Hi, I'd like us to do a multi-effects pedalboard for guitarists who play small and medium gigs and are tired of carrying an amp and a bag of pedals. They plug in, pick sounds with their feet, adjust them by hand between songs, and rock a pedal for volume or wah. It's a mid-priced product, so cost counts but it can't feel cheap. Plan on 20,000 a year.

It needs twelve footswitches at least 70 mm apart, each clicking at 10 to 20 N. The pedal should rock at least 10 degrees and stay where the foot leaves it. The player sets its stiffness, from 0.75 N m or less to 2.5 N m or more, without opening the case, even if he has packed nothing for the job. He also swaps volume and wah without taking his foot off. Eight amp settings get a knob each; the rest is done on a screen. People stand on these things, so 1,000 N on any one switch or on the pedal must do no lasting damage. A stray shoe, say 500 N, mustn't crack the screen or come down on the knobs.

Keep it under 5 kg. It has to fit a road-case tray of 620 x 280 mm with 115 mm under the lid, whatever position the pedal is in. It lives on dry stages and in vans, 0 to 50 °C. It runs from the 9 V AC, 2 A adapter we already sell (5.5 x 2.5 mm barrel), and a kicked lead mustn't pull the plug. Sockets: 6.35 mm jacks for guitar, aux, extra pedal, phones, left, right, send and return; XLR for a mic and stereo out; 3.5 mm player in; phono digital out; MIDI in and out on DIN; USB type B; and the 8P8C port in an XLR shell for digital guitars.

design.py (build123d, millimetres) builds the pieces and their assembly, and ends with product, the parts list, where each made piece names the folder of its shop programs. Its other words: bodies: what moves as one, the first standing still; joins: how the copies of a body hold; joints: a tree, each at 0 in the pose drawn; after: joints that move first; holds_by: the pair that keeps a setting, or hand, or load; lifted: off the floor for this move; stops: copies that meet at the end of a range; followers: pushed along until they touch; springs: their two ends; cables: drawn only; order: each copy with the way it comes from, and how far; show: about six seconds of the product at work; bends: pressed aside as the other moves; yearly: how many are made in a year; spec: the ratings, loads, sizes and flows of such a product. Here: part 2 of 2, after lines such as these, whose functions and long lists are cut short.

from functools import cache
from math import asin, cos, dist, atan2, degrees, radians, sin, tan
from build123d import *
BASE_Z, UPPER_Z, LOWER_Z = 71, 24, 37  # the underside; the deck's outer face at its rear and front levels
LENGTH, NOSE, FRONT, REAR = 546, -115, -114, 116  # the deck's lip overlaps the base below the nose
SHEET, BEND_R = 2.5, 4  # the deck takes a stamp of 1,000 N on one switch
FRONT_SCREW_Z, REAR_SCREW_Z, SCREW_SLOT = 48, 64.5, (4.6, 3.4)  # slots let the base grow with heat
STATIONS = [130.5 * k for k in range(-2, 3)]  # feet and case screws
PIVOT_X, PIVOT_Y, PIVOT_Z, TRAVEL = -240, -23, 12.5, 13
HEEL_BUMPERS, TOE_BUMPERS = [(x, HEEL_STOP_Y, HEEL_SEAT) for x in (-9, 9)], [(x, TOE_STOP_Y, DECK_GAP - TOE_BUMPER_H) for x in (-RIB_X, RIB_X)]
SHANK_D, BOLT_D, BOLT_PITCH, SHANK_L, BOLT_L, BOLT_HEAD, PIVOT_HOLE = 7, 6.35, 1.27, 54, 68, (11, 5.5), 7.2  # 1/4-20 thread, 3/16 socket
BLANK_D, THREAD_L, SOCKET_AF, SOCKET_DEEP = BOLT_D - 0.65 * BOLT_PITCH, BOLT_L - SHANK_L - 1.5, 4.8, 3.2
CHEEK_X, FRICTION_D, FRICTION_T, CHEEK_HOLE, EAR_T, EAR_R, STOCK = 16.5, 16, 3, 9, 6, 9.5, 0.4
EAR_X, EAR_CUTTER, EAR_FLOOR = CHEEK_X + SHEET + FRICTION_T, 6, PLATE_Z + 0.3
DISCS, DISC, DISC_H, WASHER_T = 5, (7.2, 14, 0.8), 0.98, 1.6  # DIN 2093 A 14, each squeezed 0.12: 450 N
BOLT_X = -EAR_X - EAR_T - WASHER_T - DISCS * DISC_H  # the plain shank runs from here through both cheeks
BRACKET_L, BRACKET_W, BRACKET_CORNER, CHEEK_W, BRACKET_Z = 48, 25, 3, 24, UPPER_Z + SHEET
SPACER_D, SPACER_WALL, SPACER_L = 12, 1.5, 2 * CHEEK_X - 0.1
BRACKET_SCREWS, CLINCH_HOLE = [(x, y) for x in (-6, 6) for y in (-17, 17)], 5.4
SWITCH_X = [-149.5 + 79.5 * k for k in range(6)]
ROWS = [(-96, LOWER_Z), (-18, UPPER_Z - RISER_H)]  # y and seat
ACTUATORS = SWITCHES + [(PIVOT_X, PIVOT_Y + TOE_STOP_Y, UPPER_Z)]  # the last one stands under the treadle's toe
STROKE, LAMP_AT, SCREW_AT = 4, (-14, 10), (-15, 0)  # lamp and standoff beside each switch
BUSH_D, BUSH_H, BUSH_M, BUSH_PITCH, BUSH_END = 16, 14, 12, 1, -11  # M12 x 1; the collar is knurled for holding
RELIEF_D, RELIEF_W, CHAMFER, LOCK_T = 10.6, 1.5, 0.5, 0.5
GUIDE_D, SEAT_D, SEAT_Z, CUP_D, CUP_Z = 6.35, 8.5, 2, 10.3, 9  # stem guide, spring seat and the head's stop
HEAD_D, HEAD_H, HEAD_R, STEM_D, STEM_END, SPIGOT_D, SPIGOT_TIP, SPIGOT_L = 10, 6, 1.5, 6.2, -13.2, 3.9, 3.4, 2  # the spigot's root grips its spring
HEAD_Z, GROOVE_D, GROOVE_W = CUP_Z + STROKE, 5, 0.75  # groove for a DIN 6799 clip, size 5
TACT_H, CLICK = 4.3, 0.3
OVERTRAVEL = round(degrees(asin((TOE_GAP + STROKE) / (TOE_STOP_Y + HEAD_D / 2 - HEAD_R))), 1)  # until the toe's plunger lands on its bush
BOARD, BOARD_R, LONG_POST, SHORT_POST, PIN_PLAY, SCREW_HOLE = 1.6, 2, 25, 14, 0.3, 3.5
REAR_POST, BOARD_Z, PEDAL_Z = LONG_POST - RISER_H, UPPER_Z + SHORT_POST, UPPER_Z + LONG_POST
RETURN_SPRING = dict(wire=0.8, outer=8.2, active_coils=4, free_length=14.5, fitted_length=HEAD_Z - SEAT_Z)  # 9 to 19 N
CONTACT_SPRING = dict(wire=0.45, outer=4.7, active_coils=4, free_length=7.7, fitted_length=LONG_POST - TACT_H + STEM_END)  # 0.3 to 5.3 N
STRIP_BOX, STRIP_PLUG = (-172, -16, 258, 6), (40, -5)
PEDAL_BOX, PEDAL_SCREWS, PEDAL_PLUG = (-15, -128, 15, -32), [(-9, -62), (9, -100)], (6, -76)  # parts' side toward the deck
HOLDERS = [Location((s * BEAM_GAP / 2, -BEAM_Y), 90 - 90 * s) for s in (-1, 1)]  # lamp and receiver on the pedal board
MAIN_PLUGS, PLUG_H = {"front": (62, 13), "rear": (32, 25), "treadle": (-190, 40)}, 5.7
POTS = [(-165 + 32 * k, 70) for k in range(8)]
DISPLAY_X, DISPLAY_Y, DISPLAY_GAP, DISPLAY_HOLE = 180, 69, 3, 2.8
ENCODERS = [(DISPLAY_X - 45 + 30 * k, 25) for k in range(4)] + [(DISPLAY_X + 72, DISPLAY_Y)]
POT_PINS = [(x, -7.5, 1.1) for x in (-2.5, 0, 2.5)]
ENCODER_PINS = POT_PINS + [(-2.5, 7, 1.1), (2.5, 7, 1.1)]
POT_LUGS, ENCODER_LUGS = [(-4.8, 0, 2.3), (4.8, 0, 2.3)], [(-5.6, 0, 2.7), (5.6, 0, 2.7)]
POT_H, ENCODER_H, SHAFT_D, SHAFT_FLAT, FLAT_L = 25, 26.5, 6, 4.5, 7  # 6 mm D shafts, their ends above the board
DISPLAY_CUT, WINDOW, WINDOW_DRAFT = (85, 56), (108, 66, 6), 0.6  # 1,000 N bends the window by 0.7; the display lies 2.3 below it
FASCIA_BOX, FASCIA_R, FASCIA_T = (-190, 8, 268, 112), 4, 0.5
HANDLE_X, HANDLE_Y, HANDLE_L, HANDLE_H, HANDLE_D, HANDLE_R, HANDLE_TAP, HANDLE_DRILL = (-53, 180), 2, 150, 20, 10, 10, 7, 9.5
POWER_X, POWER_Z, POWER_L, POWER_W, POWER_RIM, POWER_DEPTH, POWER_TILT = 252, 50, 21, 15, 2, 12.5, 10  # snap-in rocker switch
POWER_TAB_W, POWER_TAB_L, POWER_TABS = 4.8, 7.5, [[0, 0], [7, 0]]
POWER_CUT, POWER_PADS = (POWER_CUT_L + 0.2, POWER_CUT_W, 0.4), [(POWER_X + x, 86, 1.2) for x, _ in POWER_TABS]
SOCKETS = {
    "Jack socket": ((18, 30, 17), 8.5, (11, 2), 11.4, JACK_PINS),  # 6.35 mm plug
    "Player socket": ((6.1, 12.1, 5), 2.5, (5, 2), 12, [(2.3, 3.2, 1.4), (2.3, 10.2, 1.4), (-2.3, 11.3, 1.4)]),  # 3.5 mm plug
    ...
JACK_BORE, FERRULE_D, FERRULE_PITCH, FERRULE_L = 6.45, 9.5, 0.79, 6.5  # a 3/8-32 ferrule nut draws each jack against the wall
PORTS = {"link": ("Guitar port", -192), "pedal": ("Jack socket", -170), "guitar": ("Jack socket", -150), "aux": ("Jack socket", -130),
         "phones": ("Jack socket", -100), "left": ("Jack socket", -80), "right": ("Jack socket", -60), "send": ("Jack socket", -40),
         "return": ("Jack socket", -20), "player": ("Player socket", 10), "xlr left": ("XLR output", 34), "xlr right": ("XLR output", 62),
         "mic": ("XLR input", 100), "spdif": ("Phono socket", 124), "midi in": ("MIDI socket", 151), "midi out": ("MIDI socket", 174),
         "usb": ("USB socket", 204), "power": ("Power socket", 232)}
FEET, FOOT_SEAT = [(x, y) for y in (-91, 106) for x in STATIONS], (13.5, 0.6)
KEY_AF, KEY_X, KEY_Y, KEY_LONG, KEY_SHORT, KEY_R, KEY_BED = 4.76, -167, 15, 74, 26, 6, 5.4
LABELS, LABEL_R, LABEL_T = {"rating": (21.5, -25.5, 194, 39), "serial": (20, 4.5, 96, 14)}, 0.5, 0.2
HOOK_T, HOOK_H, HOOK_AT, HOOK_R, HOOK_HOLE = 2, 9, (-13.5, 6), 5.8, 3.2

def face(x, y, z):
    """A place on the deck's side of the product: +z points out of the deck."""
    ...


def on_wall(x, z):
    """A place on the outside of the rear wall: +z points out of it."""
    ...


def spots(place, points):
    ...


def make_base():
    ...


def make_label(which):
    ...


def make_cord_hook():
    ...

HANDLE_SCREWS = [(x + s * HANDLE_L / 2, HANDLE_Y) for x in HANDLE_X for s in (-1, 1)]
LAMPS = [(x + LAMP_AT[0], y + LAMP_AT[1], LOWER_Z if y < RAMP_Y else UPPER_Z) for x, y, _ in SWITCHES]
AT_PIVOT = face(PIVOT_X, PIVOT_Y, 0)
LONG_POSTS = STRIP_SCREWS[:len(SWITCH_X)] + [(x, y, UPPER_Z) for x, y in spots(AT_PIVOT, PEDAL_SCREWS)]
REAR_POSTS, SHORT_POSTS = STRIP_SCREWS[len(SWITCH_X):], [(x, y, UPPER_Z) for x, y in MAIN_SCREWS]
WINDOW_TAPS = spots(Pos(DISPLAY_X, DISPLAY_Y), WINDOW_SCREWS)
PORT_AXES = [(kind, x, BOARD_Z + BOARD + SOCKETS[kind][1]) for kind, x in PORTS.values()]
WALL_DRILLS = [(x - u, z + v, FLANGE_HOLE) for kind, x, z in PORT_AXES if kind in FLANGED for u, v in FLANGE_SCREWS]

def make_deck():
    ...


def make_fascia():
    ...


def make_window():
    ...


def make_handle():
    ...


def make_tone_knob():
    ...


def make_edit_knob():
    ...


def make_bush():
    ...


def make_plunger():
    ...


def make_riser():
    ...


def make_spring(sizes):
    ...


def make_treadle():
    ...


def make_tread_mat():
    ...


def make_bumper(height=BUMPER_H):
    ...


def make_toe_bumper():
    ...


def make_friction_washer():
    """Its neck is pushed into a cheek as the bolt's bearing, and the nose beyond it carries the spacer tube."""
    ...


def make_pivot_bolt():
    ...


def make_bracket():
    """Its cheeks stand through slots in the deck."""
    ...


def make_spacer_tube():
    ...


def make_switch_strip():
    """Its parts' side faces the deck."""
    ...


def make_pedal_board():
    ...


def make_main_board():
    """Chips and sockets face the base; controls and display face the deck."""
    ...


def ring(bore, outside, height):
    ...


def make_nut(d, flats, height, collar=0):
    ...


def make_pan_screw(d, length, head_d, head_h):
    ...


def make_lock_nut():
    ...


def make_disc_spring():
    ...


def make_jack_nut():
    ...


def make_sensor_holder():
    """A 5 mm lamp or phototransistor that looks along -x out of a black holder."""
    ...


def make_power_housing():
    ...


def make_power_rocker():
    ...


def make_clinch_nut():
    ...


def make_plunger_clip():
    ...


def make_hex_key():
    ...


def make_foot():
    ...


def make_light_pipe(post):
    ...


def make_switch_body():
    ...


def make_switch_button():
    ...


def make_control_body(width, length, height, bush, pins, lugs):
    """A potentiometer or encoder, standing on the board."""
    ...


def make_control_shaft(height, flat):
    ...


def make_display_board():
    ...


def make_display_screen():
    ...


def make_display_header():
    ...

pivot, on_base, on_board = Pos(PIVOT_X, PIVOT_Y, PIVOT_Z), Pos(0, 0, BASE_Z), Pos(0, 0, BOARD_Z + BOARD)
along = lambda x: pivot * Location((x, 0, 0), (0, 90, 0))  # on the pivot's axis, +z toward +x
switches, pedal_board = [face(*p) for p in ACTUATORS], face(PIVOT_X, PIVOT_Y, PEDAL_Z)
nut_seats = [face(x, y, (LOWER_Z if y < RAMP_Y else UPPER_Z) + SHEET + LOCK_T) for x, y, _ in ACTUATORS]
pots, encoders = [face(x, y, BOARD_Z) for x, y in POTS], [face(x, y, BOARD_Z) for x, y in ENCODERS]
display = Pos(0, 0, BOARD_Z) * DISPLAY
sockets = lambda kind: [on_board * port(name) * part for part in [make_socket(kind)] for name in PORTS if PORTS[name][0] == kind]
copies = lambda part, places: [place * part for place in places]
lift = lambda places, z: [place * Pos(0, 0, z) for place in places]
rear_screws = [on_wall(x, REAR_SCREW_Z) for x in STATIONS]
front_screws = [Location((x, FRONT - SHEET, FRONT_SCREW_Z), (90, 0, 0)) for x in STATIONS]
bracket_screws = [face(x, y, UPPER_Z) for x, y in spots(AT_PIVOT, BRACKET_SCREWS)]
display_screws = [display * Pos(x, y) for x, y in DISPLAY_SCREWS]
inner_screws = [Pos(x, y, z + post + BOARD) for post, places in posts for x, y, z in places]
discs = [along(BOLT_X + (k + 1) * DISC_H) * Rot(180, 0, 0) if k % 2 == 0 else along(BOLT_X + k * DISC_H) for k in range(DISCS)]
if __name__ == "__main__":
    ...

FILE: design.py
    power = on_wall(POWER_X, POWER_Z)
    assembly = Compound(children=[
        Location((0, 0, 0)) * make_deck(),  # Deck-1
        on_base * make_base(),  # Base-1
        *copies(make_foot(), [on_base * Pos(x, y, -FOOT_SEAT[1]) for x, y in FEET]),  # Foot
        on_base * Pos(KEY_X, KEY_Y, KEY_AF / 2 - KEY_BED) * make_hex_key(),  # Hex key-1

        on_base * Pos(*LABELS["rating"][:2]) * make_label("rating"),  # Rating label-1
        on_base * Pos(*LABELS["serial"][:2]) * make_label("serial"),  # Serial label-1
        Pos(STATIONS[-1], REAR + SHEET, REAR_SCREW_Z) * make_cord_hook(),  # Cord hook-1
        *copies(make_pan_screw(2.9, 9.5, 5.5, 2.4), front_screws + rear_screws[:-1]),  # Case screw
        rear_screws[-1] * Pos(0, 0, HOOK_T) * make_pan_screw(2.9, 13, 5.5, 2.4),  # Hook screw-1
        Pos(0, 0, UPPER_Z - FASCIA_T) * make_fascia(),  # Fascia-1
        face(DISPLAY_X, DISPLAY_Y, UPPER_Z - FASCIA_T) * make_window(),  # Window-1
        *copies(make_pan_screw(3, 10, 5.6, 2.4), [face(x, y, UPPER_Z - FASCIA_T - WINDOW[2]) for x, y in WINDOW_TAPS]),  # Window screw
        *copies(make_handle(), [face(x, HANDLE_Y, UPPER_Z) for x in HANDLE_X]),  # Handle
        *copies(make_pan_screw(4, 8, 8, 3.1), [Pos(x, y, UPPER_Z + SHEET) for x, y in HANDLE_SCREWS]),  # Handle screw
        *copies(make_pan_screw(3, 8, 5.6, 2.4), inner_screws),  # Screw
        *copies(ring(3, 4.2, LONG_POST), [Pos(*p) for p in LONG_POSTS]),  # Long standoff
        *copies(ring(3, 4.2, REAR_POST), [Pos(*p) for p in REAR_POSTS]),  # Rear standoff
        *copies(ring(3, 4.2, SHORT_POST), [Pos(*p) for p in SHORT_POSTS]),  # Short standoff
        *copies(make_light_pipe(LONG_POST), [face(*p) for p in LAMPS[:len(SWITCH_X)]]),  # Long light pipe
        *copies(make_light_pipe(REAR_POST), [face(*p) for p in LAMPS[len(SWITCH_X):]]),  # Light pipe
        *copies(make_riser(), [face(x, ROWS[1][0], UPPER_Z) for x in SWITCH_X]),  # Riser
        *copies(make_bush(), switches),  # Bush
        *copies(ring(BUSH_M + 0.2, 16, LOCK_T), nut_seats),  # Lock washer
        *copies(make_nut(BUSH_M, 14, 2), lift(nut_seats, -2)),  # Bush nut
        *copies(make_plunger(), switches),  # Plunger
        *copies(make_plunger_clip(), lift(switches, BUSH_END - 0.7)),  # Plunger clip

        *copies(make_spring(RETURN_SPRING), lift(switches, SEAT_Z)),  # Return spring
        *copies(make_spring(CONTACT_SPRING), lift(switches, TACT_H - LONG_POST)),  # Contact spring
        *copies(make_switch_body(), lift(switches, -LONG_POST)),  # Switch body
        *copies(make_switch_button(), lift(switches, -LONG_POST)),  # Switch button
        *copies(make_switch_strip(), [face(0, y, z + LONG_POST + BOARD) for y, z in ROWS]),  # Switch strip
        face(PIVOT_X, PIVOT_Y, BRACKET_Z) * make_bracket(),  # Bracket-1
        *copies(make_clinch_nut(), [Pos(x, y, BRACKET_Z + SHEET) for x, y in spots(AT_PIVOT, BRACKET_SCREWS)]),  # Clinch nut
        *copies(make_pan_screw(4, 8, 8, 3.1), bracket_screws),  # Bracket screw
        along(-SPACER_L / 2) * make_spacer_tube(),  # Spacer tube-1

        *copies(make_friction_washer(), [along(FRICTION_T - EAR_X) * Rot(180, 0, 0), along(EAR_X - FRICTION_T)]),  # Friction washer
        pivot * make_treadle(),  # Treadle-1
        Pos(PIVOT_X, PIVOT_Y, 0) * make_tread_mat(),  # Tread mat-1
        *copies(make_bumper(), [pivot * Pos(*p) for p in HEEL_BUMPERS]),  # Bumper
        *copies(make_toe_bumper(), [pivot * Pos(*p) for p in TOE_BUMPERS]),  # Toe bumper
        along(-EAR_X - EAR_T - WASHER_T) * ring(7.4, 14, WASHER_T),  # Pivot washer-1
        *copies(make_disc_spring(), discs),  # Disc spring
        along(BOLT_X) * Rot(180, 0, 0) * make_pivot_bolt(),  # Pivot bolt-1
        along(EAR_X) * Rot(0, 0, 30) * make_lock_nut(),  # Lock nut-1
        pedal_board * Pos(0, 0, -BOARD) * make_pedal_board(),  # Pedal board-1
        pedal_board * HOLDERS[0] * make_sensor_holder(),  # Sensor lamp-1
        pedal_board * HOLDERS[1] * make_sensor_holder(),  # Sensor receiver-1
        Pos(0, 0, BOARD_Z) * make_main_board(),  # Main board-1
        *copies(make_control_body(9.5, 10.6, 10, 5, POT_PINS, POT_LUGS), pots),  # Potentiometer body
        *copies(make_control_shaft(POT_H, FLAT_L), pots),  # Potentiometer shaft
        *copies(make_tone_knob(), lift(pots, POT_H)),  # Tone knob
        *copies(make_control_body(12, 13.2, 6.5, 7, ENCODER_PINS, ENCODER_LUGS), encoders),  # Encoder body
        *copies(make_control_shaft(ENCODER_H, 10), encoders),  # Encoder shaft
        *copies(make_edit_knob(), lift(encoders, ENCODER_H)),  # Edit knob
        display * Pos(0, 0, DISPLAY_GAP + BOARD) * make_display_board(),  # Display board-1
        display * Pos(0, 0, DISPLAY_GAP + BOARD) * make_display_screen(),  # Display screen-1
        display * make_display_header(),  # Display header-1
        *copies(ring(2.7, 5, DISPLAY_GAP), display_screws),  # Display spacer
        *copies(make_pan_screw(2.5, 12, 5, 2.1), lift(display_screws, DISPLAY_GAP + BOARD)),  # Display screw
        *copies(make_nut(2.5, 5, 2), lift(display_screws, -BOARD - 2)),  # Display nut
        *sockets("Jack socket"),  # Jack socket
        *sockets("Player socket"),  # Player socket
        *sockets("XLR output"),  # XLR output
        *sockets("XLR input"),  # XLR input
        *sockets("Phono socket"),  # Phono socket
        *sockets("MIDI socket"),  # MIDI socket
        *sockets("USB socket"),  # USB socket
        *sockets("Guitar port"),  # Guitar port
        *sockets("Power socket"),  # Power socket
        *copies(make_jack_nut(), [on_wall(x, z) for kind, x, z in PORT_AXES if kind == "Jack socket"]),  # Jack nut
        *copies(make_pan_screw(2.9, 9.5, 5.5, 2.4), [on_wall(x, z) for x, z, _ in WALL_DRILLS]),  # Socket screw
        power * make_power_housing(),  # Power switch-1
        power * make_power_rocker(),  # Power rocker-1
    ])


# ---------------------------------------------------------------- product
def names(piece, count, first=1):
    return [f"{piece}-{k}" for k in range(first, first + count)]


def made(folder, material, finish):
    return {"folder": folder, "material": material, "finish": finish}


def bought(name, material, finish, grams, **more):
    return {"bought": name, "material": material, "finish": finish, "grams": grams, **more}


def thread(male, d, pitch, start, end):
    return {"male": male, "d": d, "pitch": pitch, "from": start, "to": end}


def put(copies, way, travel=30):
    return {"put": [copies] if isinstance(copies, str) else copies, "from": way, "travel": travel}


def pairs(first, second, how):
    return [[a, second if isinstance(second, str) else second[k], how] for k, a in enumerate(first)]


def harness(d, x, y, board_z, name):
    """From the side-entry plug under a small board to its plug on the main board; the ribbon is drawn round"""
    (x1, y1), z0, z1 = MAIN_PLUGS[name], board_z - 2.5, BOARD_Z + BOARD + PLUG_H
    u, v = (1, 0) if name == "treadle" else (0, 1)
    points = [([x + 3.7 * u, y + 3.7 * v, z0], [u, v, 0]), ([x + 16 * u, y + 20 * v, z0 + 2], [u, v, 0.5]),
              ([x1 - 10 * u, y1 - 12 * v, z1 + 9], [u, v, 0]), ([x1, y1, z1], OUT)]
    return {"d": d, "finish": "grey plastic", "through": [["frame", at, way] for at, way in points]}


def power_lead(tab, pad):
    """From a tab of the power switch to its hole in the main board."""
    points = [([POWER_X + tab[0], REAR + SHEET - POWER_DEPTH - POWER_TAB_L, POWER_Z], AHEAD), ([*pad[:2], BOARD_Z + BOARD], OUT)]
    return {"d": 1.6, "finish": "red plastic", "through": [["frame", at, way] for at, way in points]}


OUT, IN, LEFT, AHEAD, BEHIND = [0, 0, -1], [0, 0, 1], [-1, 0, 0], [0, -1, 0], [0, 1, 0]  # OUT: from the deck's outer side
N, N_ROW, N_POTS, N_ENCODERS = len(ACTUATORS), len(SWITCH_X), len(POTS), len(ENCODERS)
POSTS = names("Long standoff", len(LONG_POSTS)) + names("Rear standoff", len(REAR_POSTS)) + names("Short standoff", len(SHORT_POSTS))
PIPES, BUMPERS = names("Long light pipe", N_ROW) + names("Light pipe", N_ROW), names("Bumper", 2) + names("Toe bumper", 2)
SENSORS, DISC_COPIES = ["Sensor lamp-1", "Sensor receiver-1"], names("Disc spring", DISCS)
SOCKET_COPIES = [c for kind in SOCKETS for c in names(kind, sum(k == kind for k, _ in PORTS.values()))]
SHAFTS = names("Potentiometer shaft", N_POTS) + names("Encoder shaft", N_ENCODERS)
CONTROLS = names("Potentiometer body", N_POTS) + names("Encoder body", N_ENCODERS)
KNOBS = names("Tone knob", N_POTS) + names("Edit knob", N_ENCODERS)
NUMBERED = list(enumerate(ACTUATORS, 1))
TACT, ROCKER = "tactile switch 12 x 12 x 4.3, through-hole, 2.6 N", "rectangular rocker switch 21 x 15, cut-out 19.2 x 13, 1-pole, 6 A"
POT, ENCODER = "board-mounted rotary potentiometer 10k linear, 6 mm D shaft", "board-mounted encoder with 20 detents and push switch, 6 mm D shaft"
LCD = "backlit graphic display module 128 x 64 dots, 93 x 70, 5 V 0.1 A"
SOCKET_NAMES = ["audio jack socket for boards 6.35 mm, stereo, switched, threaded for a ferrule nut", "stereo mini jack 3.5 mm, through-hole",
                "XLR chassis socket for boards, 3 pins, male", "XLR chassis socket for boards, 3 pins, female, with retaining spring",
                "phono socket for boards 8.3 mm", "DIN socket for boards, 5 pins, 180 degrees", "USB socket for boards, type B",
                "shrouded 8P8C chassis socket for boards, XLR shell, with retaining spring", "barrel power inlet 5.5 x 2.5, through-hole, 5 A"]
SOCKET_THREADS = {"Jack socket": {"threads": [thread(False, FERRULE_D, FERRULE_PITCH, *[[0, y, SOCKETS["Jack socket"][1]] for y in (-2, FERRULE_L - 1.5)])]}}

product = {
    "name": "Multi-effects floor processor",
    "yearly": 20000,
    "pieces": {
        "Deck": {**made("deck", "structural steel S355", "black paint"), "threads": [thread(False, 3, 0.5, [x, y, UPPER_Z], [x, y, UPPER_Z + SHEET]) for x, y in WINDOW_TAPS]},
        "Base": made("base", "ABS", "#2a2a2b plastic"),
        "Rating label": made("rating_label", "PET", "#141414 plastic"),
        "Serial label": made("serial_label", "PET", "white plastic"),
        "Cord hook": made("cord_hook", "PA6", "black plastic"),
        "Fascia": made("fascia", "aluminium 5052-H32", "aluminium"),
        "Window": made("window", "acrylic", "clear"),
        "Handle": {**made("handle", "mild steel S235", "chrome"), "threads": [thread(False, 4, 0.7, [s * HANDLE_L / 2, 0, 0], [s * HANDLE_L / 2, 0, HANDLE_TAP]) for s in (-1, 1)]},
        "Bush": {**made("bush", "brass C360", "nickel"), "threads": [thread(True, BUSH_M, BUSH_PITCH, [0, 0, -RELIEF_W], [0, 0, BUSH_END])]},
        "Riser": made("riser", "zinc", "nickel"),
        "Plunger": made("plunger", "cold-heading steel C10C", "chrome"),
        "Return spring": made("return_spring", "spring steel", "steel"),
        "Contact spring": made("contact_spring", "spring steel", "steel"),
        "Bracket": made("bracket", "structural steel S355", "zinc steel"),
        "Spacer tube": made("spacer_tube", "mild steel S235", "zinc steel"),
        "Treadle": made("treadle", "aluminium A380", "#a39a78 paint"),
        "Tread mat": made("tread_mat", "rubber NBR", "black rubber"),
        "Bumper": made("bumper", "rubber NR", "black rubber"),
        "Toe bumper": made("toe_bumper", "rubber NR", "black rubber"),
        "Friction washer": made("friction_washer", "acetal (POM)", "white plastic"),
        "Pivot bolt": {**made("pivot_bolt", "bolt steel 23MnB4", "blackened steel"), "threads": [thread(True, BOLT_D, BOLT_PITCH, [0, 0, THREAD_L - BOLT_L], [0, 0, -BOLT_L])]},
        "Tone knob": made("tone_knob", "ABS", "chrome"),
        "Edit knob": made("edit_knob", "ABS", "black plastic"),
        "Switch strip": made("switch_strip", "FR4", "green"),
        "Pedal board": made("pedal_board", "FR4", "green"),
        "Main board": made("main_board", "FR4", "green"),
        "Foot": bought("stick-on bumper foot 12 x 3.5", "polyurethane rubber", "#55564e rubber", 0.4),
        "Hex key": bought("hex key 3/16 inch, short arm", "alloy steel, hardened", "blackened steel", 15),
        "Case screw": {"bought": "TAPPING 2.9x9.5"},
        "Socket screw": {"bought": "TAPPING 2.9x9.5", "finish": "blackened steel"},
        "Window screw": {"bought": "ISO7045 M3x10", "finish": "blackened steel"},
        "Hook screw": {"bought": "TAPPING 2.9x13", "finish": "blackened steel"},
        "Handle screw": {"bought": "ISO7045 M4x8"},  # bought with a locking patch
        "Screw": {"bought": "ISO7045 M3x8"},  # bought with a locking patch
        "Long standoff": {"bought": f"STANDOFF M3x{LONG_POST}"},
        "Rear standoff": {"bought": f"STANDOFF M3x{REAR_POST}"},
        "Short standoff": {"bought": f"STANDOFF M3x{SHORT_POST}"},
        "Long light pipe": bought("press-fit light pipe 3 x 23.5", "PC", "red, lit", 0.2),
        "Light pipe": bought("press-fit light pipe 3 x 18.5", "PC", "red, lit", 0.2),
        "Lock washer": bought("toothed lock washer for panel switches 12.2 x 16 x 0.5", "spring steel", "zinc steel", 0.3),  # teeth not drawn
        "Bush nut": bought("thin panel nut M12x1, hexagon 14, 2 thick, brass", "brass", "nickel", 1, threads=[thread(False, BUSH_M, BUSH_PITCH, [0, 0, 0], [0, 0, 2])]),
        "Plunger clip": {"bought": "DIN6799 5"},
        "Switch body": bought(TACT, "pa6", "black plastic", 1),
        "Switch button": bought(TACT, "pom", "grey plastic", 0.1),
        "Sensor lamp": bought("infrared LED 5 mm, 940 nm, in a black right-angle holder", "PA6", "black plastic", 1),
        "Sensor receiver": bought("phototransistor 5 mm with daylight filter, SFH 300 FA, in a black right-angle holder", "PA6", "black plastic", 1),
        "Power switch": bought(ROCKER, "pa66", "black plastic", 2.8),
        "Power rocker": bought(ROCKER, "pa66", "black plastic", 0.9),
        "Jack nut": bought("ferrule nut 3/8-32 for 6.35 mm jack sockets, hexagon 14", "brass", "chrome", 4, threads=[thread(True, FERRULE_D, FERRULE_PITCH, [0, 0, 0], [0, 0, -FERRULE_L])]),
        "Clinch nut": {"bought": "CLINCH M4"},
        "Bracket screw": {"bought": "ISO7045 M4x8"},  # bought with a locking patch
        "Pivot washer": bought("hardened steel washer 7.4 x 14 x 1.6", "steel", "zinc steel", 1.4),
        "Disc spring": bought("disc spring DIN 2093 A, 14 x 7.2 x 0.8, 797 N", "spring steel 51CrV4", "blackened steel", 0.7),
        "Lock nut": bought("nylon-insert flange lock nut 1/4-20, smooth face", "steel", "zinc steel", 4.5, threads=[thread(False, BOLT_D, BOLT_PITCH, [0, 0, 0], [0, 0, 8.3])]),
        "Potentiometer body": bought(POT, "zinc steel", "zinc steel", 3.4),
        "Potentiometer shaft": bought(POT, "aluminium", "aluminium", 1.1),
        "Encoder body": bought(ENCODER, "zinc steel", "zinc steel", 4.5),
        "Encoder shaft": bought(ENCODER, "aluminium", "aluminium", 1.3),
        "Display board": bought(LCD, "glass-filled epoxy board", "green", 21),
        "Display screen": bought(LCD, "glass and acrylic light guide", "orange, lit", 48),
        "Display header": bought("pin header 1 x 20, 2.54 mm", "brass, tinned, in a PBT strip", "black plastic", 1.2),  # twenty separate pins drawn as one body
        "Display spacer": bought("round spacer M2.5 x 3, bore 2.7, outside 5, nylon", "PA6", "white plastic", 0.1),
        "Display screw": {"bought": "ISO7045 M2.5x12"},
        "Display nut": {"bought": "ISO4032 M2.5"},
        **{kind: bought(name, "PA6-GF30", "black plastic", round(SOCKETS[kind][0][0] * SOCKETS[kind][0][2] / 40, 1), **SOCKET_THREADS.get(kind, {}))
           for kind, name in zip(SOCKETS, SOCKET_NAMES)},
    },
    "bodies": {
        "frame": ["Deck-1"],
        "treadle": ["Treadle-1", "Tread mat-1", *BUMPERS, "Pivot bolt-1", "Pivot washer-1", *DISC_COPIES, "Lock nut-1"],
        "power rocker": ["Power rocker-1"],
        **{f"plunger {k}": [f"Plunger-{k}", f"Plunger clip-{k}"] for k, _ in NUMBERED},
        **{f"button {k}": [f"Switch button-{k}"] for k, _ in NUMBERED},
        **{f"knob {k}": list(pair) for k, pair in enumerate(zip(SHAFTS, KNOBS), 1)},
    },
    "joins": [
        *pairs(names("Foot", len(FEET)) + ["Rating label-1", "Serial label-1"], "Base-1", "glue"), ["Hex key-1", "Base-1", "snap"],
        ["Fascia-1", "Deck-1", "glue"], ["Tread mat-1", "Treadle-1", "glue"], ["Power switch-1", "Deck-1", "snap"],
        *pairs(POSTS + PIPES, "Deck-1", "press"),  # standoffs and nuts are clinched
        *pairs(names("Clinch nut", 4) + names("Friction washer", 2), "Bracket-1", "press"), *pairs(BUMPERS, "Treadle-1", "press"), *pairs(KNOBS, SHAFTS, "press"),
        *pairs(names("Switch body", N - 1), [f"Switch strip-{1 + k // N_ROW}" for k in range(N - 1)], "solder"),
        *pairs([f"Switch body-{N}", *SENSORS], "Pedal board-1", "solder"),
        *pairs(CONTROLS + SOCKET_COPIES + ["Display header-1"], "Main board-1", "solder"), ["Display header-1", "Display board-1", "solder"],
    ],
    "joints": [
        # About 0.8 turn of the key loads the disc springs from 140 to 850 N, which hold 0.5 to 3 N m.
        {"name": "rock treadle", "type": "hinge", "on": "frame", "moves": "treadle", "at": [PIVOT_X, PIVOT_Y, PIVOT_Z], "axis": LEFT,
         "range": [-OVERTRAVEL, TRAVEL], "holds_by": ["Friction washer-1", "Treadle-1"], "lifted": True},
        {"name": "power", "type": "hinge", "on": "frame", "moves": "power rocker", "at": [POWER_X, REAR + SHEET + POWER_RIM / 2, POWER_Z], "axis": OUT,
         "range": [0, 2 * POWER_TILT]},
        *[{"name": f"stomp {k}", "type": "slide", "on": "frame", "moves": f"plunger {k}", "at": list(at), "axis": IN, "range": [0, STROKE]} for k, at in NUMBERED],
        *[{"name": f"click {k}", "type": "slide", "on": "frame", "moves": f"button {k}", "at": [x, y, z + LONG_POST - TACT_H], "axis": IN, "range": [0, CLICK],
           "after": {f"stomp {k}": STROKE}} for k, (x, y, z) in NUMBERED],
        *[{"name": f"turn {k}", "type": "hinge", "on": "frame", "moves": f"knob {k}", "at": [x, y, UPPER_Z], "axis": IN, **({"range": [-150, 150]} if k <= N_POTS else {})}
          for k, (x, y) in enumerate(POTS + ENCODERS, 1)],
    ],
    "stops": [
        {"joint": "rock treadle", "at": TRAVEL, "between": ["Bumper-1", "Deck-1"]},
        # The toe bumpers touch at 0 and are squeezed from there: the toe switch clicks at 1.5 degrees and about 170 N, and then its plunger lands
        {"joint": "rock treadle", "at": -OVERTRAVEL, "between": ["Treadle-1", f"Plunger-{N}"]},
        *[{"joint": f"stomp {k}", "at": at, "between": [f"{piece}-{k}", f"Bush-{k}"]} for k, _ in NUMBERED for at, piece in ((0, "Plunger clip"), (STROKE, "Plunger"))],
    ],
    "followers": [{"joint": f"stomp {N}", "between": [f"Plunger-{N}", "Treadle-1"], "toward": -1}],
    "bends": [[bumper, "Deck-1"] for bumper in names("Toe bumper", 2)],
    "springs": [
        *[{"copy": f"Return spring-{k}", "from": ["frame", [x, y, z - SEAT_Z]], "to": [f"plunger {k}", [x, y, z - HEAD_Z]]} for k, (x, y, z) in NUMBERED],
        *[{"copy": f"Contact spring-{k}", "from": [f"button {k}", [x, y, z + LONG_POST - TACT_H]], "to": [f"plunger {k}", [x, y, z - STEM_END]]} for k, (x, y, z) in NUMBERED],
    ],
    "cables": [*[harness(3, STRIP_PLUG[0], y - STRIP_PLUG[1], z + LONG_POST, name) for (y, z), name in zip(ROWS, MAIN_PLUGS)],
               harness(2, *spots(AT_PIVOT, [PEDAL_PLUG])[0], PEDAL_Z, "treadle"), *map(power_lead, POWER_TABS, POWER_PADS)],

    "order": [
        {"put": ["Deck-1"]},
        put(POSTS + PIPES, OUT),
        put(["Fascia-1", *names("Handle", 2), *names("Riser", N_ROW)], OUT), put("Window-1", OUT), put(names("Window screw", 4), OUT), put(names("Handle screw", 4), IN),
        put(names("Bush", N), OUT, 40), put(names("Lock washer", N), IN), put(names("Bush nut", N), IN),
        put(names("Return spring", N), OUT), put(names("Plunger", N), OUT, 40),
        put(names("Plunger clip", N), LEFT, 8), put(names("Contact spring", N), IN),
        {"group": "bracket", "steps": [{"put": ["Bracket-1"]}, put(names("Clinch nut", 4), IN)]},
        put("@bracket", IN, 50), put(names("Bracket screw", 4), OUT),
        put("Spacer tube-1", OUT), put("Friction washer-1", LEFT, 10), put("Friction washer-2", [1, 0, 0], 10),
        {"group": "treadle", "steps": [{"put": ["Treadle-1"]}, put("Tread mat-1", OUT), put(BUMPERS, IN), {"put": ["Lock nut-1"], "path": [[-12, 0, 0], [0, 0, 50]]}]},
        put("@treadle", OUT, 60),
        *[put(copy, LEFT, 30) for copy in ("Pivot washer-1", *DISC_COPIES[::-1])], put("Pivot bolt-1", LEFT, 80),  # these go in on the bolt
        # The small boards go in with their cables plugged on
        *[step for row in (0, 1) for step in (
            {"group": f"strip {row + 1}", "steps": [{"put": [f"Switch strip-{row + 1}"]},
                                                    put(names("Switch body", N_ROW, 1 + N_ROW * row) + names("Switch button", N_ROW, 1 + N_ROW * row), OUT)]},
            put(f"@strip {row + 1}", IN, 50))],
        {"group": "pedal board", "steps": [{"put": ["Pedal board-1"]}, put([f"Switch body-{N}", f"Switch button-{N}", *SENSORS], OUT)]},
        put("@pedal board", IN, 60),
        {"group": "main board", "steps": [
            {"put": ["Main board-1"]}, put("Display header-1", OUT), put(names("Display spacer", 4), OUT), put(["Display board-1", "Display screen-1"], OUT),
            put(names("Display screw", 4), OUT), put(names("Display nut", 4), IN), put(CONTROLS + SHAFTS, OUT), put(SOCKET_COPIES, IN)]},
        {"put": ["@main board"], "path": [[0, -SHEET - 0.2, 0], [0, 0, 70]]},
        put(names("Jack nut", 8), BEHIND), put(names("Socket screw", len(WALL_DRILLS)), BEHIND), put(names("Screw", len(POSTS)), IN),
        put(["Power switch-1", "Power rocker-1"], BEHIND),
        put("Base-1", IN, 60), put(names("Case screw", 5), AHEAD), put("Cord hook-1", BEHIND), put([*names("Case screw", 4, 6), "Hook screw-1"], BEHIND),
        put(KNOBS, OUT), put([*names("Foot", len(FEET)), "Rating label-1", "Serial label-1", "Hex key-1"], IN),
    ],
    "spec": {"size": [545, 250, None], "grams": 5000, "volts": 9, "watts": 6,  # 235 deep without hook and nuts; 280 g over this aim; 9 V AC from an outside adapter
             "loads": [{"on": on, "newtons": newtons, "way": IN}
                       for on, newtons in (("Bush-3", 1000), ("Bush-9", 1000), ("Treadle-1", 1000), ("Handle-1", 500), ("Window-1", 500))],
             "work": [{"drive": "stomp 1", "by": "foot", "out": "stomp 1", "travel": STROKE}]},
    "show": [
        {"move": {"power": 2 * POWER_TILT}, "seconds": 0.2}, {"light": True, "seconds": 0.3},
        {"move": {"stomp 2": STROKE, "click 2": CLICK}, "seconds": 0.4}, {"move": {"stomp 2": 0, "click 2": 0}, "seconds": 0.3},
        {"move": {"stomp 9": STROKE, "click 9": CLICK}, "seconds": 0.4}, {"move": {"stomp 9": 0, "click 9": 0}, "seconds": 0.3},
        {"move": {"turn 1": 120, "turn 4": -90, "turn 10": 180}, "seconds": 1.2},
        {"move": {"rock treadle": TRAVEL}, "seconds": 1.3}, {"move": {"rock treadle": 0}, "seconds": 1},
        {"move": {"rock treadle": -OVERTRAVEL, f"click {N}": CLICK}, "seconds": 0.3}, {"move": {"rock treadle": 0, f"click {N}": 0}, "seconds": 0.3},
    ],
}
